# Insect-sized flapping-wing micro drone, tethered

**Who needs it and why**
- University groups that study insect-scale flight want a craft that they can fly, crash and fly again.
- The first units should be flying this term, so a small team must be able to build them by hand.

**What it must do**
- Lift off with a flat payload of 0.2 g. Steady hovering isn't asked of a single craft; later, four will be joined into one that can be steered.
- Weigh no more than 0.2 g without payload and tether.
- Span no more than 45 mm from wingtip to wingtip.
- Survive a wing being held still at full drive.
- Stand unaided, payload aboard, on a bench that tilts 10° in any direction.

**What it connects to**
- A bench amplifier supplies a sine wave from 0 to 2,000 V at up to 475 Hz. Average power into the craft is 0.32 W.
- Power arrives through two thin, loose wires. No battery, circuit board or sensor flies; outside cameras measure the motion.
- Nothing aboard may flash over at 2,000 V. Bare live parts are allowed, since it runs behind an interlocked guard.

**Where it is used**
- Indoors, in still, dry air.

**Who makes it**
- A laser-cutting workshop with a microscope bench. Volume is 40 a year.
- The laser's finest kerf is 0.05 mm.
- Assembly is by hand, and there are no stamping dies.

---

**What 0.36 g asks of two wings**

I aim for about 0.16 g of craft, so with the payload the wings must hold up 0.36 g, or 3.6 mN. The 45 mm span leaves room for wings that reach 12 mm from their stroke axes. Each has about 32 mm² of area, with a radius of gyration of 7.6 mm. At 450 Hz and 70° of stroke, the mean square speed there gives ½ρSU² = 3.3 mN, so I need a mean lift coefficient of 1.1. At 80° I need only 0.83. I therefore design for 40° each way, and treat lift as the first thing to measure.

Air load is about 9 mN a wing, 7.45 mm from the stroke axis: 0.067 mN·m. Inertia adds to that, so the drive should work near resonance and return its own energy.

**A muscle that can be stopped**

A magnetic motor of 4 × 8 mm is 100 mm³ of iron, copper and magnet, about 0.7 g, so it is out. A 9 mm piezo stack at 0.1% strain moves 0.009 mm, and I need about 0.7 mm. A piezo bender would move further, but a crash would then load brittle ceramic in bending. Soft silicone between electrodes stretches far enough and takes a blow.

The sheet has five 34 µm layers between six electrodes, and two 20 µm skins, which makes 0.21 mm. At 2,000 V the layers see 59 V/µm. With a permittivity of about 3, that is 0.092 MPa. Half of it acts lengthwise over 8.4 mm², and the skins between turns add a little: about 0.44 N blocked. Left flat, the sheet would be 50 mm wide, more than the craft's whole span, and would buckle at about 1 mN. I wind it into a roll 4.2 mm high and 4.5 mm wide. As a pin-ended column at 0.2 MPa the roll still buckles at about 0.4 N, so a thread ties its waist to the cage and halves the free length.

Voltage only lengthens the roll. I cut the strip 8.6 mm wide and fit it at 8.98 mm. At an estimated 0.45 N/mm, it pulls 0.17 N at mid-stroke. The drive's mean thrust is three eighths of 0.44 N, also 0.17 N, so the beat is centred. Unpowered, the wings rest some 13° back.

**Half a millimetre of crank**

Each end of the roll moves ±0.35 mm. A 0.50 mm crank turns that into ±40°. A 1 mm crank would give 20° and a quarter of the lift. Pins are no use here: 0.01 mm of play is over 1° at the wing, and they would rub 1.6 million times an hour. Every pivot is a polyimide film bridging a gap between carbon leaves.

The stroke film is 38 µm thick over a 0.24 mm gap, and strains 0.019 × 0.70 / 0.24 = 5.5% at 40°. The input film also has to keep the short coupler from folding under thrust. At 50 µm its two flexures hold about 0.77 N, the sum of their stiffnesses over the 0.425 mm between them. That is 1.7 times the blocked force. At 38 µm they would hold 0.34 N and fold.

A stalled wing sees 0.44 N × 0.5 mm = 0.22 mN·m, three times the air's demand. Held at its tip, it puts about 480 MPa into the leading spar just past the root truss. The spar is 0.16 × 0.10 mm of unidirectional carbon, good for 1,500 MPa.

Pitch needs no drive. The wing hangs on 12.7 µm film, 2.05 mm long across a 0.10 mm gap, a spring of about 9 µN·m/rad, and air and inertia turn it. The 50 µm leaves meet at 74°, or at 62° if both edges are cut 0.01 mm over. I expect a swing of nearly 60°.

**A cage around something live**

The linkages push the posts apart with up to 0.44 N. With a single plate under the roll, that force acts 3.1 mm off the plate, and the plate's bending lets a post lean about 0.5 mm, more than the 0.35 mm that drives the wing. A deck and a roof, 6.1 mm apart, take the force as tension instead. The posts are I-sections: a web with two flanges 0.8 mm wide. If the front flange alone carried the thrust, it would see about 31 MPa. All of this is 0.16 mm carbon-epoxy with tabs in 0.20 mm slots, glued.

Carbon conducts, and the right end cap is live. The caps are 5 mm across, which leaves 0.55 mm of air to deck and roof, good for about 2.9 kV. The connector from each cap to its linkage is glass-epoxy. It passes through a window in the web with 0.3 mm of air all round, because it sways in the beat and nothing may rub.

The deck stands 2.2 mm up, so a hanging wing clears the bench by 1.5 mm. Two front legs rake 0.4 mm forward. Two struts run back under the deck, turn down into rear legs, and hook over the rear rail. The hooks come within about 0.3 mm of the moving caps, where air breaks down at about 1.9 kV, so the struts are glass-epoxy too.

**Making forty by hand**

Forty a year suits the laser, and flat pieces need no tools. Carbon runs on the laser's phenolic-laminate settings. Leaves 0.22 mm long can't be handled singly, so they stay in their sheets. The sheets are pressed on common pins with the polyimide between them, and one last cut frees the linkage. The silicone is cast round stamped electrodes, cut and wound at the bench. I buy the polyimide ribbon, nanotube ink, adhesives, thread and enamelled wire.

Posts go into the deck, then the roof closes the cage. The finished actuator enters from behind onto a shim. Connectors go in through the webs, and the linkages slide in. A waxed 0.3 mm gauge pin through connector, input link and ground link holds everything straight while the laps are glued. The waist thread, legs, struts and leads follow. The leads are 0.05 mm wires bonded in silver epoxy. One is held off the right post on a dab of glue, and the other crosses from strut to strut behind the roll. Hinges and wings go on last, since they are what breaks. They are glued on, so a new wing means breaking a bond.

**Against the brief**

- Mass: met, 0.164 g against 0.2 g.
- Span: met, 39.5 mm against 45 mm.
- Payload of 0.2 g: to be tested. It uses all the lift that I expect, with nothing in reserve. To leave the bench it needs more, so the wings must grow into the 5.5 mm of span left, or the craft must lose mass. I estimate about 72° of stroke at 450 Hz but only 62° at 475 Hz, so the 80° case may be out of reach.
- Power: to be tested. The roll should act as 24 kΩ in series with 1.8 nF. At 450 Hz it then draws 3.57 mA, and 0.00357² × 24,000 = 0.31 W, just inside 0.32 W if both estimates hold and the 24 kΩ covers the wings' work. If not, the air adds up to 0.067 mN·m × 1,970 rad/s × 0.42 × 2 = 0.11 W, a miss, and the electrodes must lose resistance. At 475 Hz it would take 0.34 W, so I cap the drive at 450 Hz. The power is still to be measured there with the wings beating. The cap gives up the 475 Hz case but none of the lift I expect, since wing speed goes with frequency times stroke, and 450 × 72 = 32,400 beats 475 × 62 = 29,450.
- Amplifier and tether: met. The roll is sized for 2,000 V, two wires feed it, and nothing electronic is aboard.
- Wing held still: to be tested. The coupler and spar hold on paper at mid-stroke, but other angles, the bonds and the pitch film are unproven and must be worked out before release.
- Tilt: met. With the payload on the roof, the centre of mass is 7.1 mm up and 1.5 mm behind the front feet, so it tips at about 12°. Sideways and backward there is more room.
- Flashover: the least air to carbon is 0.5 mm, from disc to post at full travel, good for about 2.7 kV. Still to be worked out are the path over the glass-epoxy hooks and the silicone itself, which sees about 62 V/µm at full stretch and bears 65. To be proved at voltage.
- Volume and hand assembly: to be tested. No piece needs a stamping die, but the hinge gap and spars need ±0.01 mm, which is unproven on a laser with a 0.05 mm kerf. Flying this term isn't shown: the hours per craft must be worked out.

Some weak spots stay open. The pitch leaves have only 2° to spare at the worst cut, so the first module must be filmed for edge strikes, and the gap widened if there are any. I estimate that twist in the leading spar passes the resin's fatigue strength at 80° of stroke, so as drawn 80° is for short bursts and wings are wear parts. The spar must be thickened, or the buyer asked to agree to that. The life of the films at 5 to 8% strain is also to be tested, and so is a crash.

design.py (build123d, millimetres) builds the pieces and their assembly, and ends with product, the parts list, where each made piece names the folder of its shop programs. Its other words: bodies: what moves as one, the first standing still; joins: how the copies of a body hold; joints: a tree, each at 0 in the pose drawn; loops: pins that close a linkage; springs: their two ends; order: each copy with the way it comes from, and how far; show: about six seconds of the product at work; along: threaded on before the wire is fixed; in_place: wound, tied or threaded where it sits; yearly: how many are made in a year; spec: the ratings, loads, sizes and flows of such a product; drives: what moves each axis; tools: tool points with their payload; balances: it walks, flies, swims or balances; harnesses: wires and cables with their ends, holds and runs, cut to length.

FILE: design.py
"""Flapping-wing module of 164 mg: a rolled silicone actuator in a carbon cage beats two wings through flexure linkages."""
from math import acos, atan2, cos, degrees, hypot, isclose, pi, radians, sin, tan

from build123d import *


# ---------------------------------------------------------------- Stock
CARBON = {"stock": "carbon-epoxy T700, plies 0/90/0, outer fibres along the piece", "material": "phenolic laminate"}
LEAF_CARBON = {"stock": "carbon-epoxy T700, plies 0/90/0, outer fibres along X, faced with acrylic sheet adhesive", "material": "phenolic laminate"}
HINGE_CARBON = {"stock": "carbon-epoxy T700, plies 0/90/0, outer fibres along X", "material": "phenolic laminate"}
SPAR_CARBON = {"stock": "unidirectional carbon-epoxy T700, fibres along each spar and the root truss, 130 GPa, 1500 MPa in bending", "material": "phenolic laminate"}
GLASS = {"stock": "glass-epoxy G10", "material": "G10 laminate"}
BLACK_GLASS = {"stock": "glass-epoxy G10, dyed black, insulating grade", "material": "G10 laminate"}
POLYESTER = {"stock": "polyester film", "material": "PET"}
ELASTOMER = {"stock": "silicone Elastosil P7670, 0.2 MPa at rest and 0.3 in the beat, seven layers cast round six electrodes", "material": "silicone"}
CUT_TOLERANCE = 0.01  # on each edge of a slot, key or spar
PLATE_T = 0.16  # cage, stand, caps and connectors
GLUE = 0.01  # a ply of sheet adhesive, and the least bond line beside a tab
LINK_T, GROUND_FILM_T, INPUT_FILM_T = 0.09 + GLUE, 0.038, 0.05  # the input film is the thicker, since it alone keeps the coupler from folding under the thrust
LEAF_T, HINGE_FILM_T = 0.05, 0.0127  # the pitch leaves meet at 74 degrees, and at 62 in the narrowest gap
HINGE_CORE_T = HINGE_FILM_T + 2 * GLUE  # between the pitch leaves: adhesive, polyimide, adhesive
SPAR_T = 0.1  # deep enough for the wing to keep its shape in the beat
MEMBRANE_T = 0.002
GROUND_T, INPUT_T = 2 * LINK_T + GROUND_FILM_T, 2 * LINK_T + INPUT_FILM_T  # the linkage's two laminates
MORTISE_W = PLATE_T + 2 * (GLUE + CUT_TOLERANCE)
RELIEF, KEY_PLAY = 0.05, 0.025  # at the ends of a mortise and round the wing's key: room for the beam's round corners

# ---------------------------------------------------------------- Cage
LEG_H, POST_H = 2.2, 6.1
DECK_Z = LEG_H + PLATE_T
AXIS_Z = DECK_Z + POST_H / 2
ROOF_Z = DECK_Z + POST_H
RAIL_Y, RAIL_W, SLOT_W = -0.25, 2.4, 0.95  # the rails run between the linkage's input and ground lines
BRIDGE_L, SLOT_X, EYE_R = 1.25, 5.5, 0.12
BRACE_X, BRACE_W, BRACE_ANGLE = 4.4, 0.35, 45
HEAD_X, HEAD_W, HEAD_R = 5.8, 3.7, 0.4
HEAD_FRONT = [(7.05, -1.42), (7.45, 0.15)]  # ends of tangent arcs, from the rails' centre line
HEAD_REAR = [(6.95, 1.45), (7.3, 0.35)]
SIGHT_X = 7.0  # floor of the notch that marks the connector's plane
EAR_X, EAR_W, EAR_L = 0.27, 0.26, 0.55  # a pair of ears on each edge keeps the thread
POST_X0, POST_X1, LUG_X = 5.85, 6.65, 7.25
LUG_H, SEAT_H, LUG_R = 0.65, 1.25, 0.3
WEB_X = 6.1
WEB_TAB_Z, WEB_TAB_H = (-2.2, 0, 2.2), 0.9
WEB_PEG_W = 0.35
WEB_CLEAR = 0.3  # air all round the connector, which sways in the beat
WEB_HOLE_W, WEB_HOLE_H, WEB_HOLE_Z = 0.9, 1.4, 2  # oval lightening holes
FRONT_TAB_X, FRONT_TAB_W, REAR_TAB_X, REAR_TAB_W = 6.75, 0.55, 6.63, 0.36  # the wall round each mortise is wider than the plate is thick
CORNER_BEAD_W = 0.3
REAR_LUG_X, REAR_LUG_H = 7.1, 0.2

# ---------------------------------------------------------------- Stand
STAND_TOE = 19  # legs and struts point inward toward the rear
STRUT_X, STRUT_Y, STRUT_H = 5.85, -1.6, 0.5  # a strut's front end, under the deck
STRUT_L = 13.5  # each strut turns down into a rear leg behind the roll
HOOK_U = (RAIL_Y + RAIL_W / 2 - STRUT_Y) / cos(radians(STAND_TOE)) + PLATE_T / 2 * tan(radians(STAND_TOE))  # along the strut to the deck's rear edge
HOOK_L, HOOK_W = 0.75, 0.25  # the hook over the rear rail
LEG_W, LEG_TENON_W = 0.7, 0.25
SHOULDER_L, SHOULDER_H = 2, 0.3  # the leg's head runs back under both rails
LEG_RAKE = 0.4  # the feet stand far enough forward for a slope of 11 degrees with the payload on the roof
LEG_Y = RAIL_Y - (RAIL_W + SLOT_W) / 4  # the tenon stands in the middle of the front rail
LEG_X = STRUT_X - (LEG_Y - STRUT_Y) * tan(radians(STAND_TOE)) - (PLATE_T + GLUE) / cos(radians(STAND_TOE))  # against the strut's inner face

# ---------------------------------------------------------------- Actuator
ELECTRODES, LAYER_T, SKIN_T = 6, 0.034, 0.02  # 59 V/um in the five inner layers, 50 across the skins of two turns; the silicone bears 65
ELECTRODE_T = 0.001
SHEET_L, SHEET_T = 50, round((ELECTRODES - 1) * LAYER_T + 2 * SKIN_T, 3)
ACTIVE_L, MARGIN = 8, 0.3  # an electrode runs out to one edge of the sheet and stops short of the other three
FREE_L = ACTIVE_L + 2 * MARGIN
BIAS = 0.19  # the roll's stretch at each end with the linkages straight; it centres the beat, since voltage only lengthens the roll
ROLL_L = FREE_L + 2 * BIAS
ROLL_R, ROLL_FLAT, TURN_PITCH = 2.1, 0.4, 0.22  # slightly oval: 4.2 high and 4.5 wide
BORE_R = 1.0  # the contact reaches past the innermost turn
CONTACT_T = 0.05
CAP_X = ROLL_L / 2 + CONTACT_T
CAP_D, LEAD_TAB_R, LEAD_TAB_W = 5, 3.3, 0.9  # both caps alike
BEAD_L, BEAD_SAG = 0.9, 0.1
BOND_D, BOND_H, BOND_Y = 0.8, 0.15, 2.9
DISC_D, DISC_T, DISC_BEAD_D = 3, 0.25, 4.8
DISC_X = CAP_X + PLATE_T
TENON_H, TENON_L, TENON_LEAD = 0.85, PLATE_T + DISC_T, 0.08  # the connector's tenon passes through disc and cap
ROOT_BEAD_D, ROOT_BEAD_H = 1.5, 0.25

# ---------------------------------------------------------------- Linkage
LINK_H, CRANK = 1.25, 0.5
SPACER_T = CRANK - (GROUND_T + INPUT_T) / 2
STROKE_X, GAP, SHORT_GAP = 7.65, 0.24, 0.17
CRANK_LEAD, SHORT_LEAF_L = 0.13, 0.22  # the crank's flexure lies outboard of the stroke axis
CRANK_X = STROKE_X + GAP / 2
FOOT_X = CRANK_X + CRANK_LEAD
COUPLER_X = FOOT_X - GAP - SHORT_LEAF_L
HEEL_X = FOOT_X + SHORT_LEAF_L
RIBBON_W = 5  # of the polyimide in both lines: it lies under the whole of every leaf, so the press closes every bond
INPUT_X0, INPUT_X1 = 6.62, COUPLER_X - SHORT_GAP
GROUND_X0, GROUND_X1 = WEB_X + PLATE_T / 2, STROKE_X - GAP / 2
RIG_X, RIG_D = 6.95, 0.3  # a waxed gauge pin through connector, input link and ground link holds the linkage straight while it is glued
ARM_X, ARM_TIP_H = 9.85, 0.1
HEEL_BEAD_L = 0.45
INPUT_Y = -(PLATE_T + INPUT_T) / 2  # middle of each film
GROUND_Y = INPUT_Y - CRANK
SPACER_Y = GROUND_Y + (GROUND_T + SPACER_T) / 2
POST_Y = GROUND_T / 2 - GROUND_Y  # the flanges' inner faces
FLANGE_Y = POST_Y + PLATE_T / 2
WEB_PEG_Y = POST_Y - WEB_PEG_W / 2

# ---------------------------------------------------------------- Hinge and wing, from the inner end of the pitch axis
HINGE_X, HINGE_DROP = 8.55, 0.42
HINGE_Y, HINGE_Z = HINGE_CORE_T / 2 - GLUE - POST_Y, AXIS_Z - HINGE_DROP
HINGE_OFF, SPAR_OFF = (HINGE_CORE_T + LEAF_T) / 2, (HINGE_CORE_T + SPAR_T) / 2
HINGE_L, HINGE_GAP = 2.05, 0.1
HINGE_RIBBON_W = 1.5  # of the polyimide, from the ledge down past the wing's root
LEDGE_V, MOUNT_V = 0.31, 0.8  # the crank's arm stands on the ledge
MOUNT_U = (-0.2, 0.65, 1.8)
LOWER_V, SHOULDER_V, ROOT_V = -0.44, -0.63, -1.12
ROOT_U0, ROOT_U1 = 1.05, 2.2
TOOTH_U, TOOTH_W, TOOTH_V, NOTCH_V = (1.3, 1.83), 0.24, -0.9, -0.35
WING_ROOT, EDGE_RISE, EDGE_L = (2.42, 0.33), 8, 5.45
WING_ARCS = [(5.8, 21), (2.4, 31), (0.45, 38), (1.25, 45), (4.7, 23), (13, 13), (6.5, 27)]  # radius and sweep, round the tip to the trailing edge
EDGE_W, EDGE_ARCS = 0.12, 3  # the leading spar follows the first arcs
SHANK_W, SHANK_L = 0.16, 4.4  # it is wider as far as the outer diagonal spar, which twists it, and tapers from there
SPAR_W, SPAR_ANGLE = 0.1, -36.7
SPAR_STARTS, INNER_SPAR_L = [(6.55, 0.84), (2.85, 0.27)], 3.03
TRUSS = [(2.34, SHOULDER_V - KEY_PLAY), (2.62, ROOT_V), (4.15, 0.52)]  # foot of the upright, heel, nose
TRUSS_WINDOWS = [[(2.98, 0.28), (3.32, 0.02), (3.72, 0.39)], [(2.66, 0.3), (2.66, -0.66), (3.2, -0.1)]]
WINDOW_R = 0.08

# ---------------------------------------------------------------- Thread and leads
THREAD_D, TAIL_D, KNOT_R = 0.25, 0.22, 0.3
KNOT_TAILS = [(-1, (-0.75, -0.9, -0.45)), (1, (0.1, 0.6, 0.3))]  # side of the knot, and where each cut end points
LEAD_D, LEAD_CORE_D = 0.05, 0.03  # a fine core bears the caps' beat, and thick enamel 2,000 V where the tethers touch
LEAD_WIRE = f"1x{pi * LEAD_CORE_D ** 2 / 4:.4f} red enamelled copper wire, quadruple build, 3 kV between wires"
DAB_D, DAB_H, STAND_OFF = 0.8, 0.75, 0.55  # a dab of glue holds the live lead off the back of the right post
DAB_X, DAB_Y, DAB_Z = (POST_X0 + POST_X1) / 2, POST_Y + PLATE_T, 7.85
STRUT_DAB_Y, STRUT_DAB_Z = 7, LEG_H  # the return lead crosses behind the roll from strut to strut, far from the live cap
STRUT_DAB_X = STRUT_X - (STRUT_DAB_Y - STRUT_Y) * tan(radians(STAND_TOE))
LEAD_SLACK, LEAD_SPAN = (8.5, 7.5), 6  # from each cap to its first dab, and from strut to strut
LEAD_LOOPS = [[(4.5, 5, 5.8), (4.5, 4.8, 7), (4.7, 2.7, 7.6)], [(-4.6, 5.5, 5.3), (-4.7, 7, 3.8), (-4, 7.3, 2.6)]]
LEAD_WAYS = [  # right and left lead, from the dab through a loose loop and away to the bench
    [(7.4, 1.7, 7.7), (8.5, 2.7, 7.6), (9.7, 4.6, 7.1), (11.2, 6.3, 6.3), (12.7, 8, 5.2), (13.9, 9.2, 4.2), (14.5, 10.2, 3.7), (14.5, 11.2, 3.8), (13.9, 12, 4.3),
     (11.3, 14, 5.7), (9.1, 16, 7.9), (8.3, 17.5, 9.9), (8, 19, 12.1), (8.3, 20.5, 14), (9.1, 22, 15.7), (11, 24, 17.4)],
    [(4.1, 7.5, 2.6), (5.1, 7.8, 3.3), (5.7, 7.9, 3.8), (6.5, 8.2, 4.6), (7.2, 8.6, 5), (8.4, 9.2, 4.7), (9.3, 9.8, 4.2), (10.1, 10.5, 3.6), (10.5, 11.4, 2.9), (10.2, 12.2, 2.3),
     (9.3, 12.8, 2), (8.2, 13.3, 2.3), (7.2, 13.9, 2.9), (5.8, 16, 4.6), (5.3, 18.5, 7), (5.7, 20, 8.6), (6.6, 21.5, 10), (8.2, 22.8, 11.1), (10.3, 24.5, 11.9),
     (14.2, 26.5, 12.9), (18.1, 28, 13.6), (23.2, 29, 14), (27.5, 30, 13.6)],
]

# ---------------------------------------------------------------- Motion
BEAT = 0.35  # each way at a cap; it sweeps the wing by 40 degrees
TRAVEL, STROKE, PITCH = 0.4, 47, 62  # each way, with room for a beat that is 0.05 off centre
COUPLER_RANGE = [-40, 50]  # with the connector's sway; its leaves would meet at 68
BLOCKED_N, HERTZ = 0.44, 450  # the drive's cap: at 475 Hz the roll would draw 0.34 W
ROLL_RATE = 0.45  # N/mm from cap to cap, at the beat's frequency
AIR_N = 0.009  # on each wing at mid-stroke


# ================================================================ Cage
def make_rail_plate():
    """The roof: twin rails, a bridge with ears for the thread, and a mortised head at each end."""
    with BuildPart() as plate:
        with BuildSketch() as outline:
            with BuildLine():
                for way, ends in ((-1, HEAD_FRONT), (1, HEAD_REAR)):
                    edge = Polyline((0, 0), (0, way * RAIL_W / 2), (HEAD_X, way * RAIL_W / 2), (HEAD_X, way * (HEAD_W / 2 - HEAD_R)))
                    for end in [(HEAD_X + HEAD_R, way * HEAD_W / 2), *ends]:
                        edge = TangentArc(edge @ 1, end, tangent=edge % 1)
                Polyline(HEAD_FRONT[-1], (SIGHT_X, HEAD_FRONT[-1][1]), (SIGHT_X, HEAD_REAR[-1][1]), HEAD_REAR[-1])
            make_face()
            with Locations((EAR_X, 0)):
                SlotOverall(RAIL_W + 2 * EAR_L, EAR_W, rotation=90)
            fillet([v for v in outline.vertices() if EAR_X < v.X < BRIDGE_L and isclose(abs(v.Y), RAIL_W / 2)], LUG_R)
            add(rail_windows(), mode=Mode.SUBTRACT)
            with Locations((FRONT_TAB_X, -FLANGE_Y - RAIL_Y)):
                Rectangle(FRONT_TAB_W + 2 * RELIEF, MORTISE_W, mode=Mode.SUBTRACT)
            with Locations((REAR_TAB_X, FLANGE_Y - RAIL_Y)):
                Rectangle(REAR_TAB_W + 2 * RELIEF, MORTISE_W, mode=Mode.SUBTRACT)
            with Locations((WEB_X, -WEB_PEG_Y - RAIL_Y), (WEB_X, WEB_PEG_Y - RAIL_Y)):
                Rectangle(MORTISE_W, WEB_PEG_W + 2 * RELIEF, mode=Mode.SUBTRACT)
            mirror(about=Plane.YZ)
        extrude(amount=PLATE_T)
    return plate.part


def rail_windows():
    """The slot between the rails, crossed by a brace."""
    with BuildSketch(mode=Mode.PRIVATE) as windows:
        with Locations(((BRIDGE_L / 2 + SLOT_X) / 2, 0)):
            SlotOverall(SLOT_X - BRIDGE_L / 2, SLOT_W)
        with Locations((BRACE_X, 0)):
            Rectangle(RAIL_W, BRACE_W, rotation=BRACE_ANGLE, mode=Mode.SUBTRACT)
        brace = Axis((BRACE_X, 0, 0), Vector(0, 1).rotate(Axis.Z, BRACE_ANGLE))
        fillet(windows.vertices().filter_by_position(brace, -BRACE_W, BRACE_W), WINDOW_R)
    return windows.sketch


def make_deck_plate():
    """The roof's shape, with a mortise for each leg."""
    roof = make_rail_plate()
    with BuildPart() as deck:
        add(roof)
        with BuildSketch():
            with Locations(Location((LEG_X, LEG_Y - RAIL_Y), 90 + STAND_TOE)):
                Rectangle(LEG_TENON_W + 2 * KEY_PLAY, MORTISE_W)
            mirror(about=Plane.YZ)
        extrude(amount=PLATE_T, dir=(0, 0, 1), mode=Mode.SUBTRACT)
    return deck.part


def make_post_web():
    """Web of an I-section post. The connector passes through its middle window without touching: the flexures carry it."""
    with BuildPart() as web:
        with BuildSketch():
            Rectangle(2 * POST_Y, POST_H)
            with Locations([(0, z) for z in WEB_TAB_Z]):
                Rectangle(2 * (POST_Y + PLATE_T), WEB_TAB_H)
            with Locations((-WEB_PEG_Y, 0), (WEB_PEG_Y, 0)):
                Rectangle(WEB_PEG_W, POST_H + 2 * PLATE_T)
            RectangleRounded(PLATE_T + 2 * WEB_CLEAR, LINK_H + 2 * WEB_CLEAR, WEB_CLEAR, mode=Mode.SUBTRACT)
            with Locations((0, -WEB_HOLE_Z), (0, WEB_HOLE_Z)):
                SlotOverall(WEB_HOLE_H, WEB_HOLE_W, rotation=90, mode=Mode.SUBTRACT)
        extrude(amount=PLATE_T)
    return web.part


def make_ground_plate():
    """Front flange of a post: its middle lug carries the linkage's ground link."""
    with BuildPart() as plate:
        with BuildSketch() as outline:
            with Locations((POST_X0, 0)):
                Rectangle(POST_X1 - POST_X0, POST_H, align=(Align.MIN, Align.CENTER))
                Rectangle(LUG_X - POST_X0, SEAT_H, align=(Align.MIN, Align.CENTER))
                with GridLocations(0, POST_H - LUG_H, 1, 2):
                    Rectangle(LUG_X - POST_X0, LUG_H, align=(Align.MIN, Align.CENTER))
            fillet(outline.vertices().group_by(Axis.X)[1], LUG_R)
            with Locations((FRONT_TAB_X, -POST_H / 2), (FRONT_TAB_X, POST_H / 2)):
                Rectangle(FRONT_TAB_W, 2 * PLATE_T)
            with Locations([(WEB_X, z) for z in WEB_TAB_Z]):
                Rectangle(MORTISE_W, WEB_TAB_H + 2 * RELIEF, mode=Mode.SUBTRACT)
        extrude(amount=PLATE_T)
    return plate.part


def make_rear_flange():
    with BuildPart() as flange:
        with BuildSketch() as outline:
            with Locations((POST_X0, 0)):
                Rectangle(POST_X1 - POST_X0, POST_H, align=(Align.MIN, Align.CENTER))
                with GridLocations(0, POST_H - REAR_LUG_H, 1, 2):
                    Rectangle(REAR_LUG_X - POST_X0, REAR_LUG_H, align=(Align.MIN, Align.CENTER))
            fillet(outline.vertices().group_by(Axis.X)[1], LUG_R)
            with Locations((REAR_TAB_X, -POST_H / 2), (REAR_TAB_X, POST_H / 2)):
                Rectangle(REAR_TAB_W, 2 * PLATE_T)
            with Locations([(WEB_X, z) for z in WEB_TAB_Z]):
                Rectangle(MORTISE_W, WEB_TAB_H + 2 * RELIEF, mode=Mode.SUBTRACT)
        extrude(amount=PLATE_T)
    return flange.part


def make_corner_bead():
    """The fillet of glue that stiffens a corner of the cage."""
    with BuildPart() as bead:
        with BuildSketch(Plane.YZ):
            Polygon((0, 0), (0, CORNER_BEAD_W), (-CORNER_BEAD_W, 0), align=None)
        extrude(amount=(SIGHT_X - POST_X0) / 2, both=True)
    return bead.part


# ================================================================ Stand
def make_leg():
    """A strip of even width, raked a little forward. The deck rests on the shoulder behind its tenon, and the strut laps its outer face."""
    front, rear = -LEG_TENON_W / 2, LEG_W - LEG_TENON_W / 2
    with BuildPart() as leg:
        with BuildSketch():
            Polygon((front - LEG_RAKE, 0), (rear - LEG_RAKE, 0), (rear, LEG_H), (front, LEG_H), align=None)
            with Locations((front, LEG_H)):
                Rectangle(SHOULDER_L, SHOULDER_H, align=(Align.MIN, Align.MAX))
                Rectangle(LEG_TENON_W, PLATE_T, align=Align.MIN)
        extrude(amount=PLATE_T)
    return leg.part


def make_stand_strut():
    """A slender strip on edge under the deck, hooked over the rear rail. The hook lies under a live cap, so it is an insulator."""
    with BuildPart() as strut:
        with BuildSketch() as outline:
            with Locations((STRUT_L, LEG_H)):
                Rectangle(STRUT_L, STRUT_H, align=Align.MAX)
                Rectangle(STRUT_H, LEG_H, align=Align.MAX)
            fillet(outline.vertices().sort_by_distance((STRUT_L - STRUT_H, LEG_H - STRUT_H, 0))[0], LUG_R)
            with Locations((HOOK_U + HOOK_W, LEG_H + MORTISE_W + HOOK_W)):
                Rectangle(HOOK_W, MORTISE_W + HOOK_W, align=Align.MAX)
                Rectangle(HOOK_L + HOOK_W, HOOK_W, align=Align.MAX)
            chamfer(outline.vertices().sort_by_distance((HOOK_U - HOOK_L, LEG_H + MORTISE_W, 0))[0], TENON_LEAD)
        extrude(amount=PLATE_T)
    return strut.part


# ================================================================ Actuator
def roll_turns(length=SHEET_L):
    """Inner radius and sweep of each half turn, from the seam inward, until the sheet is used up."""
    turns, left, r = [], length, ROLL_R - SHEET_T
    while left > ROLL_FLAT:
        angle = min(pi, (left - ROLL_FLAT) / (r + SHEET_T / 2))
        turns.append((r, degrees(angle)))
        left -= angle * (r + SHEET_T / 2) + ROLL_FLAT
        r -= TURN_PITCH / 2
    return turns


def spiral(inner, outer, short=0):
    """Section of the wound sheet between two depths from its inner face, stopping short of the sheet's two ends."""
    with BuildSketch(mode=Mode.PRIVATE) as section:
        with BuildLine():
            starts, ends = [], []
            for depth in (inner, outer):
                point, way = Vector(ROLL_FLAT / 2 - short, ROLL_R - SHEET_T + depth), Vector(-1, 0)
                starts.append(point)
                for k, (r, angle) in enumerate(roll_turns(SHEET_L - short)):
                    flat = Line(point, point + way * (ROLL_FLAT if k else ROLL_FLAT - short))
                    turn = JernArc(flat @ 1, way, r + depth, angle)
                    point, way = turn @ 1, turn % 1
                ends.append(point)
            Line(starts)
            Line(ends)
        make_face()
    return section.sketch


def make_actuator_roll():
    """The elastomer sheet wound into a hollow roll, its seam on top, at its fitted length."""
    with BuildPart() as roll:
        extrude(spiral(0, SHEET_T), amount=ROLL_L / 2, both=True)
    return roll.part


def electrodes(first, side):
    """Every second film between the silicone layers; they reach the contact on one side and end a margin short of the other"""
    with BuildPart() as films:
        for k in range(first, ELECTRODES, 2):
            depth = SKIN_T + k * LAYER_T
            section = spiral(depth - ELECTRODE_T / 2, depth + ELECTRODE_T / 2, MARGIN)
            with BuildSketch(Plane.XY.offset(side * ROLL_L / 2)):
                add(section)
            extrude(amount=ROLL_L - MARGIN, dir=(0, 0, -side))
    return films.part


def make_live_electrodes():
    return electrodes(0, 1)


def make_return_electrodes():
    """The outermost film is one of these, so the roll's skin is at earth."""
    return electrodes(1, -1)


def contact_outline():
    """The roll's end, and a tongue that runs out over the cap's tab to the lead."""
    with BuildSketch(mode=Mode.PRIVATE) as outline:
        SlotCenterToCenter(ROLL_FLAT, 2 * ROLL_R)
        with Locations((BOND_Y / 2, 0)):
            SlotCenterToCenter(BOND_Y, BOND_D)
    return outline.sketch


def make_end_contact():
    """Conductive adhesive that joins the electrodes' edges, the cap and the lead's bond"""
    with BuildPart() as contact:
        with BuildSketch():
            add(contact_outline())
            Circle(BORE_R, mode=Mode.SUBTRACT)
        extrude(amount=CONTACT_T)
    return contact.part


def make_right_rim_bead():
    """The fillet of glue from a cap's rim onto the roll's outermost turn, all the way round."""
    (front_r, _), (rear_r, _), *_ = roll_turns()
    with BuildPart() as bead:
        with BuildSketch(Plane.XZ):
            with BuildLine():
                corner = Polyline((ROLL_R - SHEET_T / 2, BEAD_L), (BORE_R, BEAD_L), (BORE_R, 0), (CAP_D / 2, 0))
                SagittaArc(corner @ 1, corner @ 0, BEAD_SAG)
            make_face()
        revolve(axis=Axis.Z)
        extrude(contact_outline(), amount=CONTACT_T, mode=Mode.SUBTRACT)
        with BuildSketch(Plane.XY.offset(CONTACT_T)):
            with BuildLine():
                seam = point = Vector(ROLL_FLAT / 2, -ROLL_R)
                for way, r in ((-1, front_r), (1, rear_r)):
                    flat = Line(point, point + (way * ROLL_FLAT, 0))
                    point = JernArc(flat @ 1, flat % 1, r + SHEET_T, -180) @ 1
                Line(point, seam)
            make_face()
        extrude(amount=BEAD_L, mode=Mode.SUBTRACT)
    return bead.part


def make_left_rim_bead():
    right = make_right_rim_bead()
    with BuildPart() as bead:
        mirror(right, about=Plane.XZ)
    return bead.part


def make_end_cap():
    """Takes the roll's thrust. Its slot centres and clocks it on the connector, and its tab backs the lead's bond."""
    with BuildPart() as cap:
        with BuildSketch() as outline:
            Circle(CAP_D / 2)
            Rectangle(LEAD_TAB_R, LEAD_TAB_W, align=(Align.MIN, Align.CENTER))
            fillet(outline.vertices().filter_by_position(Axis.X, 0, CAP_D), EYE_R)
            Rectangle(MORTISE_W, TENON_H + 2 * KEY_PLAY, mode=Mode.SUBTRACT)
        extrude(amount=PLATE_T)
    return cap.part


def glue_dot(d, high):
    with BuildPart(mode=Mode.PRIVATE) as dot:
        with BuildSketch(Plane.XZ):
            with BuildLine():
                corner = Polyline((d / 2, 0), (0, 0), (0, high))
                TangentArc(corner @ 1, corner @ 0, tangent=(1, 0))
            make_face()
        revolve(axis=Axis.Z)
    return dot.part


def make_lead_bond():
    """A dot of conductive adhesive that bonds a lead to the contact's tongue."""
    return glue_dot(BOND_D, BOND_H)


def make_connector_disc():
    """Holds the connector square to the cap."""
    with BuildPart() as disc:
        with BuildSketch():
            Circle(DISC_D / 2)
            Rectangle(MORTISE_W, TENON_H + 2 * KEY_PLAY, mode=Mode.SUBTRACT)
        extrude(amount=DISC_T)
    return disc.part


def make_disc_bead():
    """The fillet of glue round a connector disc, which domes the actuator's end."""
    with BuildPart() as bead:
        with BuildSketch(Plane.XZ):
            Polygon((DISC_D / 2, 0), (DISC_BEAD_D / 2, 0), (DISC_D / 2, DISC_T), align=None)
        revolve(axis=Axis.Z)
    return bead.part


def make_connector_bead():
    """The clear fillet of glue round the connector's root."""
    with BuildPart() as bead:
        add(glue_dot(ROOT_BEAD_D, ROOT_BEAD_H))
        Box(LINK_H, PLATE_T, ROOT_BEAD_D, mode=Mode.SUBTRACT)
    return bead.part


# ================================================================ Linkage
def link_strip(start, end, thickness):
    """A layer of the linkage's height from x = start to end, with the gauge pin's hole if it lies there."""
    with BuildPart() as strip:
        with BuildSketch():
            Rectangle(end - start, LINK_H, align=(Align.MIN, Align.CENTER))
            if start < RIG_X < end:
                with Locations((RIG_X - start, 0)):
                    Circle(RIG_D / 2, mode=Mode.SUBTRACT)
        extrude(amount=thickness)
    return strip.part


def arm_layer(start, thickness):
    """A layer that begins at x = start and runs out into the crank's pointed arm, with the gauge pin's hole if it lies there."""
    heel, tip, ledge = HEEL_X - start, ARM_X - start, LEDGE_V - HINGE_DROP
    with BuildPart() as layer:
        with BuildSketch():
            Polygon((0, -LINK_H / 2), (heel, -LINK_H / 2), (heel, ledge), (tip, ledge), (tip, ledge + ARM_TIP_H), (heel, LINK_H / 2), (0, LINK_H / 2), align=None)
            if start < RIG_X:
                with Locations((RIG_X - start, 0)):
                    Circle(RIG_D / 2, mode=Mode.SUBTRACT)
        extrude(amount=thickness)
    return layer.part


def make_connector():
    """Insulates the live cap from the linkage and the cage; its shoulders stop on the disc."""
    with BuildPart() as connector:
        with BuildSketch() as outline:
            Rectangle(TENON_L, TENON_H, align=(Align.MIN, Align.CENTER))
            chamfer(outline.vertices().group_by(Axis.X)[0], TENON_LEAD)
            with Locations((TENON_L, 0)):
                Rectangle(INPUT_X1 - CAP_X - TENON_L, LINK_H, align=(Align.MIN, Align.CENTER))
            with Locations((RIG_X - CAP_X, 0)):
                Circle(RIG_D / 2, mode=Mode.SUBTRACT)
        extrude(amount=PLATE_T)
    return connector.part


def make_input_leaf():
    return link_strip(INPUT_X0, INPUT_X1, LINK_T)


def make_input_film():
    """Runs through input link, coupler and the crank's foot, and bends in the two gaps between them."""
    return link_strip(INPUT_X0, HEEL_X, INPUT_FILM_T)


def make_short_leaf():
    """A pair makes the coupler, another the crank's foot."""
    return link_strip(FOOT_X, HEEL_X, LINK_T)


def make_ground_leaf():
    return link_strip(GROUND_X0, GROUND_X1, LINK_T)


def make_ground_film():
    """Runs through ground link and crank to the arm's tip; the gap between them is the stroke axis."""
    return arm_layer(GROUND_X0, GROUND_FILM_T)


def make_crank_leaf():
    return arm_layer(CRANK_X, LINK_T)


def make_crank_spacer():
    """Sets the two films one crank length apart."""
    return arm_layer(FOOT_X, SPACER_T)


def make_heel_bead():
    """A fillet of glue that backs the crank's foot against the actuator's thrust."""
    with BuildPart() as bead:
        with BuildSketch():
            Polygon((0, 0), (HEEL_BEAD_L, 0), (0, INPUT_T), align=None)
        extrude(amount=LINK_H / 2, both=True)
    return bead.part


# ================================================================ Pitch hinge
MOUNT_OUTLINE = [(0, HINGE_GAP / 2), (HINGE_L, HINGE_GAP / 2), (HINGE_L, LEDGE_V), (MOUNT_U[2], LEDGE_V),
                 (MOUNT_U[1], MOUNT_V), (MOUNT_U[0], MOUNT_V), (MOUNT_U[0], LEDGE_V), (0, LEDGE_V)]
ROOT_OUTLINE = [(0, -HINGE_GAP / 2), (0, LOWER_V), (ROOT_U0, SHOULDER_V), (ROOT_U0, ROOT_V),
                (ROOT_U1, ROOT_V), (ROOT_U1, LOWER_V), (HINGE_L, LOWER_V), (HINGE_L, -HINGE_GAP / 2)]
NOTCH_U, NOTCH_W = sum(TOOTH_U) / 2, TOOTH_U[1] - TOOTH_U[0] - TOOTH_W


def make_hinge_film():
    """Core of the five-layer hinge: polyimide that bends bare in the gap, with a ply of adhesive on each face wherever carbon lies on it."""
    with BuildPart() as film:
        with BuildSketch():
            Polygon(*ROOT_OUTLINE, align=None)
            with Locations((0, HINGE_GAP / 2)):
                Rectangle(HINGE_L, LEDGE_V - HINGE_GAP / 2, align=Align.MIN)
        extrude(amount=HINGE_CORE_T)
        with BuildSketch(Plane.XY.offset(GLUE)):
            add(pitch_flexure())
        extrude(amount=HINGE_FILM_T)
    return film.part


def pitch_flexure():
    """The bare film between the upper and lower leaves; its inner end is round."""
    with BuildSketch(mode=Mode.PRIVATE) as flexure:
        Rectangle(HINGE_L, HINGE_GAP, align=(Align.MIN, Align.CENTER))
        Circle(HINGE_GAP)
    return flexure.sketch


def make_mount_leaf():
    """Upper front leaf, which laps the crank's arm."""
    with BuildPart() as leaf:
        with BuildSketch():
            Polygon(*MOUNT_OUTLINE, align=None)
        extrude(amount=LEAF_T)
    return leaf.part


def make_ledge_leaf():
    """Upper rear leaf: its edge meets the arm's underside and levels the pitch axis."""
    with BuildPart() as leaf:
        with BuildSketch():
            with Locations((0, HINGE_GAP / 2)):
                Rectangle(HINGE_L, LEDGE_V - HINGE_GAP / 2, align=Align.MIN)
        extrude(amount=LEAF_T)
    return leaf.part


def make_root_leaf():
    """Lower front leaf, which backs the wing's root."""
    with BuildPart() as leaf:
        with BuildSketch():
            Polygon(*ROOT_OUTLINE, align=None)
        extrude(amount=LEAF_T)
    return leaf.part


def make_key_leaf():
    """Lower rear leaf: two teeth and a notch key the wing."""
    with BuildPart() as leaf:
        with BuildSketch():
            Polygon(*ROOT_OUTLINE[:3], (ROOT_U1, SHOULDER_V), *ROOT_OUTLINE[-3:], align=None)
            with Locations([(u, TOOTH_V) for u in TOOTH_U]):
                Rectangle(TOOTH_W, SHOULDER_V - TOOTH_V, align=(Align.CENTER, Align.MIN))
            with Locations((NOTCH_U, NOTCH_V)):
                Rectangle(NOTCH_W, NOTCH_V - TOOTH_V, align=(Align.CENTER, Align.MAX), mode=Mode.SUBTRACT)
        extrude(amount=LEAF_T)
    return leaf.part


# ================================================================ Wing
def wing_edge(inset, arcs):
    """The straight leading edge and the given number of arcs after it, drawn inset from the outline."""
    with BuildLine(mode=Mode.PRIVATE) as line:
        start = Vector(WING_ROOT) + Vector(0, -inset).rotate(Axis.Z, EDGE_RISE)
        edge = PolarLine(start, EDGE_L, EDGE_RISE)
        for r, angle in WING_ARCS[:arcs]:
            edge = JernArc(edge @ 1, edge % 1, r - inset, -angle)
    return line.line, start, edge @ 1


def wing_plan():
    """The whole wing's outline, from the root's underside outward."""
    edge, start, end = wing_edge(0, len(WING_ARCS))
    along = Vector(1, 0).rotate(Axis.Z, SPAR_ANGLE)
    knee = end - along * INNER_SPAR_L
    with BuildSketch(mode=Mode.PRIVATE) as plan:
        with BuildLine():
            add(edge)
            Line(end, knee)
            TangentArc(knee, (ROOT_U0, ROOT_V), tangent=-along)
            Polyline((ROOT_U0, ROOT_V), (ROOT_U0, TOOTH_V - EDGE_W), (TRUSS[0][0], TOOTH_V - EDGE_W), TRUSS[0], start)
        make_face()
    return plan.sketch, knee, end


def make_wing_frame():
    """Leading spar, three diagonal spars, root truss and keyed root, cut as one from carbon whose fibres follow the spars."""
    plan, knee, end = wing_plan()
    (outer, outer_start, outer_end), (inner, inner_start, inner_end) = wing_edge(0, EDGE_ARCS), wing_edge(EDGE_W, EDGE_ARCS)
    across = Vector(0, SPAR_W).rotate(Axis.Z, SPAR_ANGLE)
    with BuildPart() as frame:
        with BuildSketch():
            with Locations([Location(start, SPAR_ANGLE) for start in SPAR_STARTS]):
                Rectangle(2 * EDGE_L, SPAR_W, align=(Align.MIN, Align.CENTER))
            add(plan, mode=Mode.INTERSECT)
            with BuildLine():
                add([outer, inner])
                Line(outer_start, inner_start)
                Line(outer_end, inner_end)
            make_face()
            with Locations(Location(WING_ROOT, EDGE_RISE)):
                Polygon((0, -EDGE_W), (0, -SHANK_W), (SHANK_L, -SHANK_W), (EDGE_L, -EDGE_W), align=None)
            with BuildLine():
                Polyline(knee, end, end + across, knee + across)
                TangentArc(knee, (ROOT_U0, ROOT_V), tangent=knee - end)
                TangentArc(knee + across, (ROOT_U0 + 2 * SPAR_W, ROOT_V), tangent=knee - end)
                Line((ROOT_U0, ROOT_V), (ROOT_U0 + 2 * SPAR_W, ROOT_V))
            make_face()
            Polygon((ROOT_U0, TRUSS[0][1]), (ROOT_U0, ROOT_V), *TRUSS[1:], WING_ROOT, TRUSS[0], align=None)
            for corners in TRUSS_WINDOWS:
                with BuildLine():
                    FilletPolyline(*corners, radius=WINDOW_R, close=True)
                make_face(mode=Mode.SUBTRACT)
            with Locations((NOTCH_U, NOTCH_V - KEY_PLAY)):
                Rectangle(NOTCH_W - 2 * KEY_PLAY, NOTCH_V - TOOTH_V, align=(Align.CENTER, Align.MAX))
            with Locations([(u, TOOTH_V - KEY_PLAY) for u in TOOTH_U]):
                Rectangle(TOOTH_W + 2 * KEY_PLAY, NOTCH_V - TOOTH_V, align=(Align.CENTER, Align.MIN), mode=Mode.SUBTRACT)
        extrude(amount=SPAR_T)
    return frame.part


def make_membrane():
    with BuildPart() as membrane:
        with BuildSketch():
            add(wing_plan()[0])
        extrude(amount=MEMBRANE_T)
    return membrane.part


# ================================================================ Thread and leads
def make_waist_thread():
    """One loop through the ears of roof and deck, taut on both flanks of the roll, knotted at the roof's front edge."""
    r, high = THREAD_D / 2, (POST_H + PLATE_T) / 2
    front, rear, edge_r = RAIL_Y - RAIL_W / 2, RAIL_Y + RAIL_W / 2, PLATE_T / 2 + r
    rounds = [((rear, high), edge_r), ((front, high), edge_r), ((-ROLL_FLAT / 2, 0), ROLL_R + r),
              ((front, -high), edge_r), ((rear, -high), edge_r), ((ROLL_FLAT / 2, -TURN_PITCH / 2), ROLL_R - TURN_PITCH / 2 + r)]
    with BuildPart() as thread:
        with BuildLine(Plane.YZ) as loop:
            runs = []
            for (a, ra), (b, rb) in zip(rounds, rounds[1:] + rounds[:1]):
                out = atan2(b[1] - a[1], b[0] - a[0]) - acos((ra - rb) / hypot(b[0] - a[0], b[1] - a[1]))
                runs.append(Line((a[0] + ra * cos(out), a[1] + ra * sin(out)), (b[0] + rb * cos(out), b[1] + rb * sin(out))))
            for run, following in zip(runs, runs[1:] + runs[:1]):
                TangentArc(run @ 1, following @ 0, tangent=run % 1)
        with BuildSketch(Plane(runs[0] @ 0, z_dir=runs[0] % 0)):
            Circle(r)
        sweep(path=loop.wire())
        knot = Vector(0, front - KNOT_R / 2, high + edge_r + r / 2)
        with Locations(knot):
            Torus(KNOT_R, r)
        for side, reach in KNOT_TAILS:
            with BuildSketch(Plane(knot + Vector(side * KNOT_R, 0, 0), z_dir=reach)):
                Circle(TAIL_D / 2)
            extrude(amount=Vector(reach).length)
    return thread.part


def make_lead_dab():
    """Takes the tether's pull, and keeps the lead off the conductive cage"""
    with BuildPart() as dab:
        Cylinder(DAB_D / 2, DAB_H, align=(Align.CENTER, Align.CENTER, Align.MIN))
        fillet(dab.edges().sort_by(Axis.Z)[-1], LUG_R)
        with Locations(Location((0, 0, STAND_OFF), (0, 90, 0))):
            Cylinder(LEAD_D / 2, DAB_D, mode=Mode.SUBTRACT)
    return dab.part


def make_strut_dab():
    """A drop of glue astride a strut, which holds the return lead"""
    with BuildPart() as dab:
        Sphere(DAB_D / 2)
        Box(DAB_D, PLATE_T, DAB_D, align=(Align.CENTER, Align.CENTER, Align.MAX), mode=Mode.SUBTRACT)
        with Locations(Location((0, 0, DAB_D / 4), (90, 0, 0))):
            Cylinder(LEAD_D / 2, DAB_D, mode=Mode.SUBTRACT)
    return dab.part


# ================================================================ Places; side is 1 on the right and -1 on the left
SIDES = (1, -1)


def upright(side, x, y, thickness, z=AXIS_Z):
    """A sheet that faces forward, its middle at y and its own x pointing outboard."""
    return Plane((side * x, y + side * thickness / 2, z), (side, 0, 0), (0, -side, 0)).location


def crosswise(side, x, thickness):
    """A sheet square to the roll, its inboard face at x and its own x pointing to the rear."""
    return Plane((side * (x + thickness / 2) - thickness / 2, 0, AXIS_Z), (0, 1, 0), (1, 0, 0)).location


def inward(side, x, y):
    """Square to the roll and facing its middle."""
    return Plane((side * x, y, AXIS_Z), (0, 1, 0), (-side, 0, 0)).location


def toed(side, x, y):
    """A strip of the stand, upright on the floor and centred on its thickness."""
    return Pos(side * x, y, 0) * Rot(0, 0, 90 + side * STAND_TOE) * Rot(90, 0, 0) * Pos(0, 0, -PLATE_T / 2)


def hinge_layer(side, offset, thickness):
    return upright(side, HINGE_X, HINGE_Y + offset, thickness, HINGE_Z)


def leaf_pairs(x, y, film):
    """Front and rear leaf of a link, on the right and then on the left."""
    return [upright(side, x, y + way * (film + LINK_T) / 2, LINK_T) for side in SIDES for way in (-1, 1)]

if __name__ == "__main__":
    rail_plate, post_web, ground_plate, rear_flange = make_rail_plate(), make_post_web(), make_ground_plate(), make_rear_flange()
    deck_plate, leg, stand_strut = make_deck_plate(), make_leg(), make_stand_strut()
    live_electrodes, return_electrodes = make_live_electrodes(), make_return_electrodes()
    actuator_roll, end_contact, end_cap = make_actuator_roll(), make_end_contact(), make_end_cap()
    right_rim_bead, left_rim_bead = make_right_rim_bead(), make_left_rim_bead()
    lead_bond, connector_disc, connector, waist_thread = make_lead_bond(), make_connector_disc(), make_connector(), make_waist_thread()
    input_leaf, input_film, short_leaf = make_input_leaf(), make_input_film(), make_short_leaf()
    ground_leaf, ground_film, crank_leaf, crank_spacer = make_ground_leaf(), make_ground_film(), make_crank_leaf(), make_crank_spacer()
    hinge_film, mount_leaf, ledge_leaf = make_hinge_film(), make_mount_leaf(), make_ledge_leaf()
    root_leaf, key_leaf, wing_frame, membrane = make_root_leaf(), make_key_leaf(), make_wing_frame(), make_membrane()
    disc_bead, heel_bead, lead_dab = make_disc_bead(), make_heel_bead(), make_lead_dab()
    corner_bead, connector_bead, strut_dab = make_corner_bead(), make_connector_bead(), make_strut_dab()
    assembly = Compound(children=[
        Location((0, RAIL_Y, LEG_H)) * deck_plate,  # Deck plate-1
        Location((0, RAIL_Y, ROOF_Z)) * rail_plate,  # Rail plate-1
        *[crosswise(s, WEB_X - PLATE_T / 2, PLATE_T) * post_web for s in SIDES],  # Post web
        *[upright(s, 0, -FLANGE_Y, PLATE_T) * ground_plate for s in SIDES],  # Ground plate
        *[upright(s, 0, FLANGE_Y, PLATE_T) * rear_flange for s in SIDES],  # Rear flange
        *[Location((s * (POST_X0 + SIGHT_X) / 2, -POST_Y - PLATE_T, z), (0, turn, 0)) * corner_bead for s in SIDES for z, turn in ((DECK_Z, 0), (ROOF_Z, 180))],  # Corner bead
        *[toed(s, LEG_X, LEG_Y) * leg for s in SIDES],  # Leg
        *[toed(s, STRUT_X, STRUT_Y) * stand_strut for s in SIDES],  # Stand strut
        crosswise(1, 0, 0) * actuator_roll,  # Actuator roll-1
        crosswise(1, 0, 0) * live_electrodes,  # Live electrodes-1
        crosswise(1, 0, 0) * return_electrodes,  # Return electrodes-1
        *[crosswise(s, ROLL_L / 2, CONTACT_T) * end_contact for s in SIDES],  # End contact
        *[crosswise(s, CAP_X, PLATE_T) * end_cap for s in SIDES],  # End cap
        inward(1, CAP_X, 0) * right_rim_bead,  # Right rim bead-1
        inward(-1, CAP_X, 0) * left_rim_bead,  # Left rim bead-1
        *[inward(s, ROLL_L / 2, BOND_Y) * lead_bond for s in SIDES],  # Lead bond
        *[crosswise(s, DISC_X, DISC_T) * connector_disc for s in SIDES],  # Connector disc
        *[Location((s * DISC_X, 0, AXIS_Z), (0, s * 90, 0)) * disc_bead for s in SIDES],  # Disc bead
        *[upright(s, CAP_X, 0, PLATE_T) * connector for s in SIDES],  # Connector
        *[Location((s * (DISC_X + DISC_T), 0, AXIS_Z), (0, s * 90, 0)) * connector_bead for s in SIDES],  # Connector bead
        Location((0, 0, AXIS_Z)) * waist_thread,  # Waist thread-1
        Plane((DAB_X, DAB_Y, DAB_Z), (1, 0, 0), (0, 1, 0)).location * lead_dab,  # Lead dab-1
        *[Location((s * STRUT_DAB_X, STRUT_DAB_Y, STRUT_DAB_Z), 90 + s * STAND_TOE) * strut_dab for s in SIDES],  # Strut dab
        *[upright(s, INPUT_X0, INPUT_Y, INPUT_FILM_T) * input_film for s in SIDES],  # Input film
        *[place * input_leaf for place in leaf_pairs(INPUT_X0, INPUT_Y, INPUT_FILM_T)],  # Input leaf
        *[place * short_leaf for place in leaf_pairs(COUPLER_X, INPUT_Y, INPUT_FILM_T) + leaf_pairs(FOOT_X, INPUT_Y, INPUT_FILM_T)],  # Short leaf
        *[upright(s, GROUND_X0, GROUND_Y, GROUND_FILM_T) * ground_film for s in SIDES],  # Ground film
        *[place * ground_leaf for place in leaf_pairs(GROUND_X0, GROUND_Y, GROUND_FILM_T)],  # Ground leaf
        *[place * crank_leaf for place in leaf_pairs(CRANK_X, GROUND_Y, GROUND_FILM_T)],  # Crank leaf
        *[upright(s, FOOT_X, SPACER_Y, SPACER_T) * crank_spacer for s in SIDES],  # Crank spacer
        *[Location((s * HEEL_X, INPUT_Y - INPUT_T / 2, AXIS_Z), (0, 90 - s * 90, 0)) * heel_bead for s in SIDES],  # Heel bead
        *[hinge_layer(s, 0, HINGE_CORE_T) * hinge_film for s in SIDES],  # Hinge film
        *[hinge_layer(s, -HINGE_OFF, LEAF_T) * mount_leaf for s in SIDES],  # Mount leaf
        *[hinge_layer(s, HINGE_OFF, LEAF_T) * ledge_leaf for s in SIDES],  # Ledge leaf
        *[hinge_layer(s, -HINGE_OFF, LEAF_T) * root_leaf for s in SIDES],  # Root leaf
        *[hinge_layer(s, HINGE_OFF, LEAF_T) * key_leaf for s in SIDES],  # Key leaf
        *[hinge_layer(s, SPAR_OFF, SPAR_T) * wing_frame for s in SIDES],  # Wing frame
        *[hinge_layer(s, SPAR_OFF + (SPAR_T + MEMBRANE_T) / 2, MEMBRANE_T) * membrane for s in SIDES],  # Membrane
    ])


# ================================================================ Product
def made(name, stock, finish, **words):
    return {name: {"folder": name.lower().replace(" ", "_"), **stock, "finish": finish, **words}}


def ribbon(name, grade, thickness, width, facing=""):
    """Slit film, laid in its panel as sold and trimmed with it."""
    return {name: {"bought": f"polyimide film {grade}, {thickness:g} x {width:g} mm ribbon{facing}", "material": "polyimide", "finish": "#d9a514 plastic", "flexible": True}}


def laid_up(core, front, rear):
    """Stacks layers on both faces of a core. Leaves go on while they still hang in their pinned sheets, which set the gaps, and are cut free after pressing."""
    return [{"put": [core]}, *({"put": [layer], "from": [0, way, 0], "travel": 3} for way, layers in ((-1, front), (1, rear)) for layer in layers)]


pieces = {}
for name in ("Deck plate", "Rail plate", "Post web", "Ground plate", "Rear flange", "Leg", "End cap", "Connector disc"):
    pieces |= made(name, CARBON, "#1e1d1f plastic")
for name in ("Input leaf", "Short leaf", "Ground leaf", "Crank leaf", "Crank spacer"):
    pieces |= made(name, LEAF_CARBON, "#1e1d1f plastic")
for name in ("Mount leaf", "Ledge leaf", "Root leaf", "Key leaf"):
    pieces |= made(name, HINGE_CARBON, "#1e1d1f plastic")
pieces |= made("Wing frame", SPAR_CARBON, "#1e1d1f plastic") | made("Membrane", POLYESTER, "clear", flexible=True)
pieces |= made("Connector", GLASS, "#ddd5cc plastic") | made("Stand strut", BLACK_GLASS, "#1e1d1f plastic")
pieces |= made("Actuator roll", ELASTOMER, "#101218 plastic")
for name in ("Live electrodes", "Return electrodes"):
    pieces[name] = {"bought": "single-wall carbon nanotube ink, 450 microlitre", "material": "resin", "finish": "#101218 plastic", "flexible": True}
pieces |= ribbon("Input film", "2 mil, 2.5 GPa", INPUT_FILM_T, RIBBON_W)
pieces |= ribbon("Ground film", "1.5 mil, 2.5 GPa", GROUND_FILM_T, RIBBON_W)
pieces |= ribbon("Hinge film", "Kapton 50HN", HINGE_FILM_T, HINGE_RIBBON_W, ", and acrylic sheet adhesive")
pieces |= {
    "End contact": {"bought": "conductive carbon-filled resin adhesive", "material": "resin", "finish": "black plastic"},
    "Right rim bead": {"bought": "cyanoacrylate resin glue, 0.8 microlitre", "material": "resin", "finish": "#22242a plastic"},
    "Left rim bead": {"bought": "cyanoacrylate resin glue, 0.8 microlitre", "material": "resin", "finish": "#22242a plastic"},
    "Disc bead": {"bought": "cyanoacrylate resin glue, 1.3 microlitre", "material": "resin", "finish": "#22242a plastic"},
    "Heel bead": {"bought": "cyanoacrylate resin glue, 0.06 microlitre", "material": "resin", "finish": "#22242a plastic"},
    "Lead dab": {"bought": "cyanoacrylate resin glue, 0.33 microlitre", "material": "resin", "finish": "#22242a plastic"},
    "Strut dab": {"bought": "cyanoacrylate resin glue, 0.23 microlitre", "material": "resin", "finish": "#22242a plastic"},
    "Corner bead": {"bought": "cyanoacrylate resin glue, 0.05 microlitre", "material": "resin", "finish": "#22242a plastic"},
    "Connector bead": {"bought": "cyanoacrylate resin glue, 0.19 microlitre", "material": "resin", "finish": "clear"},
    "Lead bond": {"bought": "conductive silver epoxy", "material": "resin", "finish": "#b9b6ae plastic"},
    "Waist thread": {"bought": "polyester sewing thread 0.25 mm", "material": "fabric", "finish": "black fabric"},
}

bodies, joins, joints, loops, drives = {"cage": ["Deck plate-1"]}, [], [], [], []
post_steps, cap_steps, connector_steps, linkage_steps, strut_steps, wing_steps = [], [], [], [], [], []
for n, s in enumerate(SIDES, 1):  # 1 is the right side, 2 the left
    web, ground, flange, strut = f"Post web-{n}", f"Ground plate-{n}", f"Rear flange-{n}", f"Stand strut-{n}"
    contact, cap, bead, bond = f"End contact-{n}", f"End cap-{n}", ("Right rim bead-1", "Left rim bead-1")[n - 1], f"Lead bond-{n}"
    disc, bar, spacer = f"Connector disc-{n}", f"Connector-{n}", f"Crank spacer-{n}"
    dome, heel, collar = f"Disc bead-{n}", f"Heel bead-{n}", f"Connector bead-{n}"
    in_film, gr_film, hi_film = f"Input film-{n}", f"Ground film-{n}", f"Hinge film-{n}"
    mount, ledge, root, key = f"Mount leaf-{n}", f"Ledge leaf-{n}", f"Root leaf-{n}", f"Key leaf-{n}"
    frame, skin = f"Wing frame-{n}", f"Membrane-{n}"
    inputs, couplers, grounds, cranks = ([f"{kind} leaf-{2 * n - 1}", f"{kind} leaf-{2 * n}"] for kind in ("Input", "Short", "Ground", "Crank"))
    feet = [f"Short leaf-{2 * n + 3}", f"Short leaf-{2 * n + 4}"]

    bodies |= {
        f"cap {n}": [cap, contact, bead, bond, disc, dome, bar, collar, *inputs],
        f"coupler {n}": [*couplers, in_film],
        f"crank {n}": [spacer, *cranks, *feet, heel, mount, ledge],
        f"wing {n}": [frame, skin, root, key, hi_film],
    }
    joins += [[a, b, "glue"] for a, others in {
        web: [ground, flange],
        "Deck plate-1": [web, ground, flange, f"Leg-{n}", strut],
        "Rail plate-1": [web, ground, flange],
        f"Corner bead-{2 * n - 1}": ["Deck plate-1", ground],
        f"Corner bead-{2 * n}": ["Rail plate-1", ground],
        strut: [f"Leg-{n}", f"Strut dab-{n}"],
        cap: [contact, bead, disc],
        contact: [bond],
        dome: [cap, disc],
        bar: [disc, inputs[1]],
        collar: [disc, bar],
        in_film: inputs + couplers,
        gr_film: grounds + cranks,
        ground: [grounds[0]],
        spacer: [cranks[1], feet[0]],
        heel: [spacer, *feet],
        inputs[0]: [inputs[1]],  # laminated to each other through the film's inner lap, which stays with the cap
        cranks[0]: [cranks[1], mount],  # the two leaves are laminated through the film's outer lap, which stays with the crank
        hi_film: [mount, ledge, root, key, frame],
        mount: [ledge],  # laminated to each other through the film's upper lap, which stays with the crank
        frame: [key, skin],
    }.items() for b in others]
    # Every hinge is a film that bends across a gap, taken to turn about the gap's middle
    joints += [
        {"name": f"extension {n}", "type": "slide", "on": "cage", "moves": f"cap {n}", "at": [s * CAP_X, 0, AXIS_Z], "axis": [s, 0, 0], "range": [-TRAVEL, TRAVEL]},
        {"name": f"coupler {n}", "type": "hinge", "on": f"cap {n}", "moves": f"coupler {n}", "at": [s * (COUPLER_X - SHORT_GAP / 2), INPUT_Y, AXIS_Z], "axis": [0, 0, -s], "range": COUPLER_RANGE, "flexes": in_film},
        {"name": f"stroke {n}", "type": "hinge", "on": "cage", "moves": f"crank {n}", "at": [s * STROKE_X, GROUND_Y, AXIS_Z], "axis": [0, 0, -s], "range": [-STROKE, STROKE], "flexes": gr_film},
        {"name": f"pitch {n}", "type": "hinge", "on": f"crank {n}", "moves": f"wing {n}", "at": [s * (HINGE_X + HINGE_L / 2), HINGE_Y, HINGE_Z], "axis": [1, 0, 0], "range": [-PITCH, PITCH], "flexes": hi_film},
    ]
    # The loop has no pin: it is the input film's second flexure, glued between the two leaves of the crank's foot
    loops += [{"between": [f"coupler {n}", f"crank {n}"], "at": [s * (STROKE_X + CRANK_LEAD), INPUT_Y, AXIS_Z], "axis": [0, 0, 1]}]
    # One roll on one voltage is both drives, so the wings never move singly; its rating is the blocked force
    drives += [{"joint": f"extension {n}", "by": ["Actuator roll-1", cap], "rated": BLOCKED_N, "peak": BLOCKED_N, "speed": round(2 * pi * HERTZ * TRAVEL)}]

    outboard = {"from": [s, 0, 0], "travel": 5}
    post_steps += [
        {"group": f"post {n}", "steps": laid_up(web, [ground], [flange])},
        {"put": [f"@post {n}"], "from": [0, 0, 1], "travel": 8},
    ]
    cap_steps += [{"put": [contact], "in_place": "poured"}, {"put": [cap], **outboard}, {"put": [bead], "in_place": "poured"},
                  {"put": [disc], **outboard}, {"put": [dome], "in_place": "poured"}, {"put": [bond], "in_place": "poured"}]
    connector_steps += [{"put": [bar], **outboard}, {"put": [collar], "in_place": "poured"}]
    linkage_steps += [
        {"group": f"input line {n}", "steps": laid_up(in_film, *zip(inputs, couplers, feet))},
        {"group": f"linkage {n}", "steps": laid_up(gr_film, [grounds[0], cranks[0]], [grounds[1], cranks[1], spacer, f"@input line {n}"])
         + [{"put": [heel], "in_place": "poured"}]},
        {"put": [f"@linkage {n}"], **outboard},  # it stops on the web; the connector is drawn out to take the gauge pin, both laps are glued, and the pin is pulled
    ]
    strut_steps += [{"put": [strut], "path": [list(Vector(0, 2 * HOOK_L, 0).rotate(Axis.Z, s * STAND_TOE)), [0, 0, -3]]}]
    wing_steps += [
        {"group": f"blade {n}", "steps": laid_up(frame, [], [skin])},
        {"group": f"hinge {n}", "steps": laid_up(hi_film, [mount, root], [ledge, key, f"@blade {n}"])},
        {"put": [f"@hinge {n}"], "from": [0, -1, 0], "travel": 3},
    ]
joins += [["Waist thread-1", copy, "tie"] for copy in ("Deck plate-1", "Rail plate-1", "Actuator roll-1")]
joins += [["Rear flange-1", "Lead dab-1", "glue"]]


# Supply: one rail, a sine of 0 to 2,000 V and 5 mA peak, capped at 450 Hz, from a bench amplifier, which also holds
# the divider, shunt, current limit and fast cut-off. Its only load is the roll, 24 kilohms in series with 1.8 nF:
# HV lead, right bond and contact, live electrodes | silicone | return electrodes, left contact and bond, return lead.
# No board, sensor, brake or switch is aboard. The caps are bare and live: run it only behind an interlocked guard.
def strut_hold(n):
    side = SIDES[n - 1]
    return {"by": f"Strut dab-{n}", "at": [side * STRUT_DAB_X, STRUT_DAB_Y, STRUT_DAB_Z + DAB_D / 4], "along": list(Vector(1, 0, 0).rotate(Axis.Z, side * STAND_TOE))}


def lead(n, net, holds, held):
    """One lead: slack from its cap to the first hold, taut between holds, and then away as the tether."""
    *way, end = LEAD_WAYS[n - 1]
    return {
        "name": f"{net} lead",
        "after": "Strut dab-2",
        # No bought unit brings this lead: its stripped end is bonded cold, in silver epoxy
        "ends": {"cap": {"on": f"Lead bond-{n}", "by": "lead", "at": [SIDES[n - 1] * (ROLL_L / 2 - LEAD_D), BOND_Y + BOND_D / 3, AXIS_Z], "out": [0, 1, 0]},
                 "amplifier": {"by": "open", "at": end, "out": list((Vector(way[-1]) - Vector(end)).normalized())}},
        "holds": holds,
        "runs": [["cap", LEAD_SLACK[n - 1], *LEAD_LOOPS[n - 1], *held], {"via": [held[-1], 0, *way, "amplifier"], "dressed": True}],
        "cables": [{"kind": LEAD_WIRE, "d": LEAD_D, "from": "cap", "to": "amplifier", "cores": [[net, "1", "1", "red", 0.005]]}],
    }


def beat(extension, pitch):
    return {"move": {f"{joint} {n}": value for n in (1, 2) for joint, value in (("extension", extension), ("pitch", pitch))}, "seconds": 0.45, "steady": True}


product = {
    "name": "Soft-actuated flapping-wing micro robot",
    "yearly": 40,
    "pieces": pieces,
    "bodies": bodies,
    "joins": joins,
    "joints": joints,
    "loops": loops,
    "drives": drives,
    # It pulls 0.17 N as drawn, at mid-stroke, which the drive's mean thrust balances; unpowered, the wings rest 13 degrees back
    "springs": [{"copy": copy, "from": ["cap 2", [-ROLL_L / 2, 0, AXIS_Z]], "to": ["cap 1", [ROLL_L / 2, 0, AXIS_Z]]} for copy in ("Actuator roll-1", "Live electrodes-1", "Return electrodes-1")],
    "harnesses": [
        lead(1, "HV", {"post": {"by": "Lead dab-1", "at": [DAB_X, DAB_Y + STAND_OFF, DAB_Z], "along": [1, 0, 0]}}, ["post"]),
        lead(2, "Return", {"left strut": strut_hold(2), "right strut": strut_hold(1)}, ["left strut", LEAD_SPAN, "right strut"]),
    ],
    "tools": [{"on": "Rail plate-1", "at": [0, RAIL_Y, ROOF_Z + PLATE_T], "payload_kg": 0.0002}],  # the lift to spare
    "balances": True,  # it flies; one module lifts off, but it takes four to hover under control
    "order": [
        {"put": ["Deck plate-1"]},  # on a block, until the legs go in
        *post_steps,
        {"put": ["Rail plate-1"], "from": [0, 0, 1], "travel": 3},
        *[{"put": [f"Corner bead-{k}"], "in_place": "poured"} for k in (1, 2, 3, 4)],
        # A blade through the slots of both caps and discs keeps them in one plane until they are baked
        {"group": "actuator", "steps": [{"put": ["Actuator roll-1"]}, *[{"put": [films], "in_place": "wound"} for films in ("Live electrodes-1", "Return electrodes-1")], *cap_steps]},
        {"put": ["@actuator"], "from": [0, 1, 0], "travel": 8},  # onto a shim on the deck, which is drawn out once both linkages carry it
        *connector_steps,  # through the webs' windows
        *linkage_steps,
        {"put": ["Waist thread-1"], "in_place": "tied"},
        {"put": ["Leg-1", "Leg-2"], "from": [0, 0, -1], "travel": 3},
        *strut_steps,  # each slides forward along its leg until the hook stops on the deck's edge
        *[{"put": [dab], "in_place": "poured"} for dab in ("Lead dab-1", "Strut dab-1", "Strut dab-2")],
        *wing_steps,
    ],
    "show": [beat(BEAT, 0), *[beat(0, -60), beat(-BEAT, 0), beat(0, 60), beat(BEAT, 0)] * 3, beat(0, 0)],
    "spec": {
        "grams": 0.164,
        "volts": 2000,
        "watts": 0.32,
        "loads": [{"joint": f"extension {n}", "newtons": BLOCKED_N} for n in (1, 2)]
        + [{"on": f"Wing frame-{n}", "newtons": AIR_N, "way": [0, 1, 0], "at": [s * (HINGE_X + SPAR_STARTS[0][0]), HINGE_Y + SPAR_OFF, HINGE_Z + SPAR_STARTS[0][1]]}
           for n, s in enumerate(SIDES, 1)],
        "work": [{"drive": f"extension {n}", "by": "motor", "out": f"stroke {n}", "travel": 80, "rated": BLOCKED_N} for n in (1, 2)],
    },
}
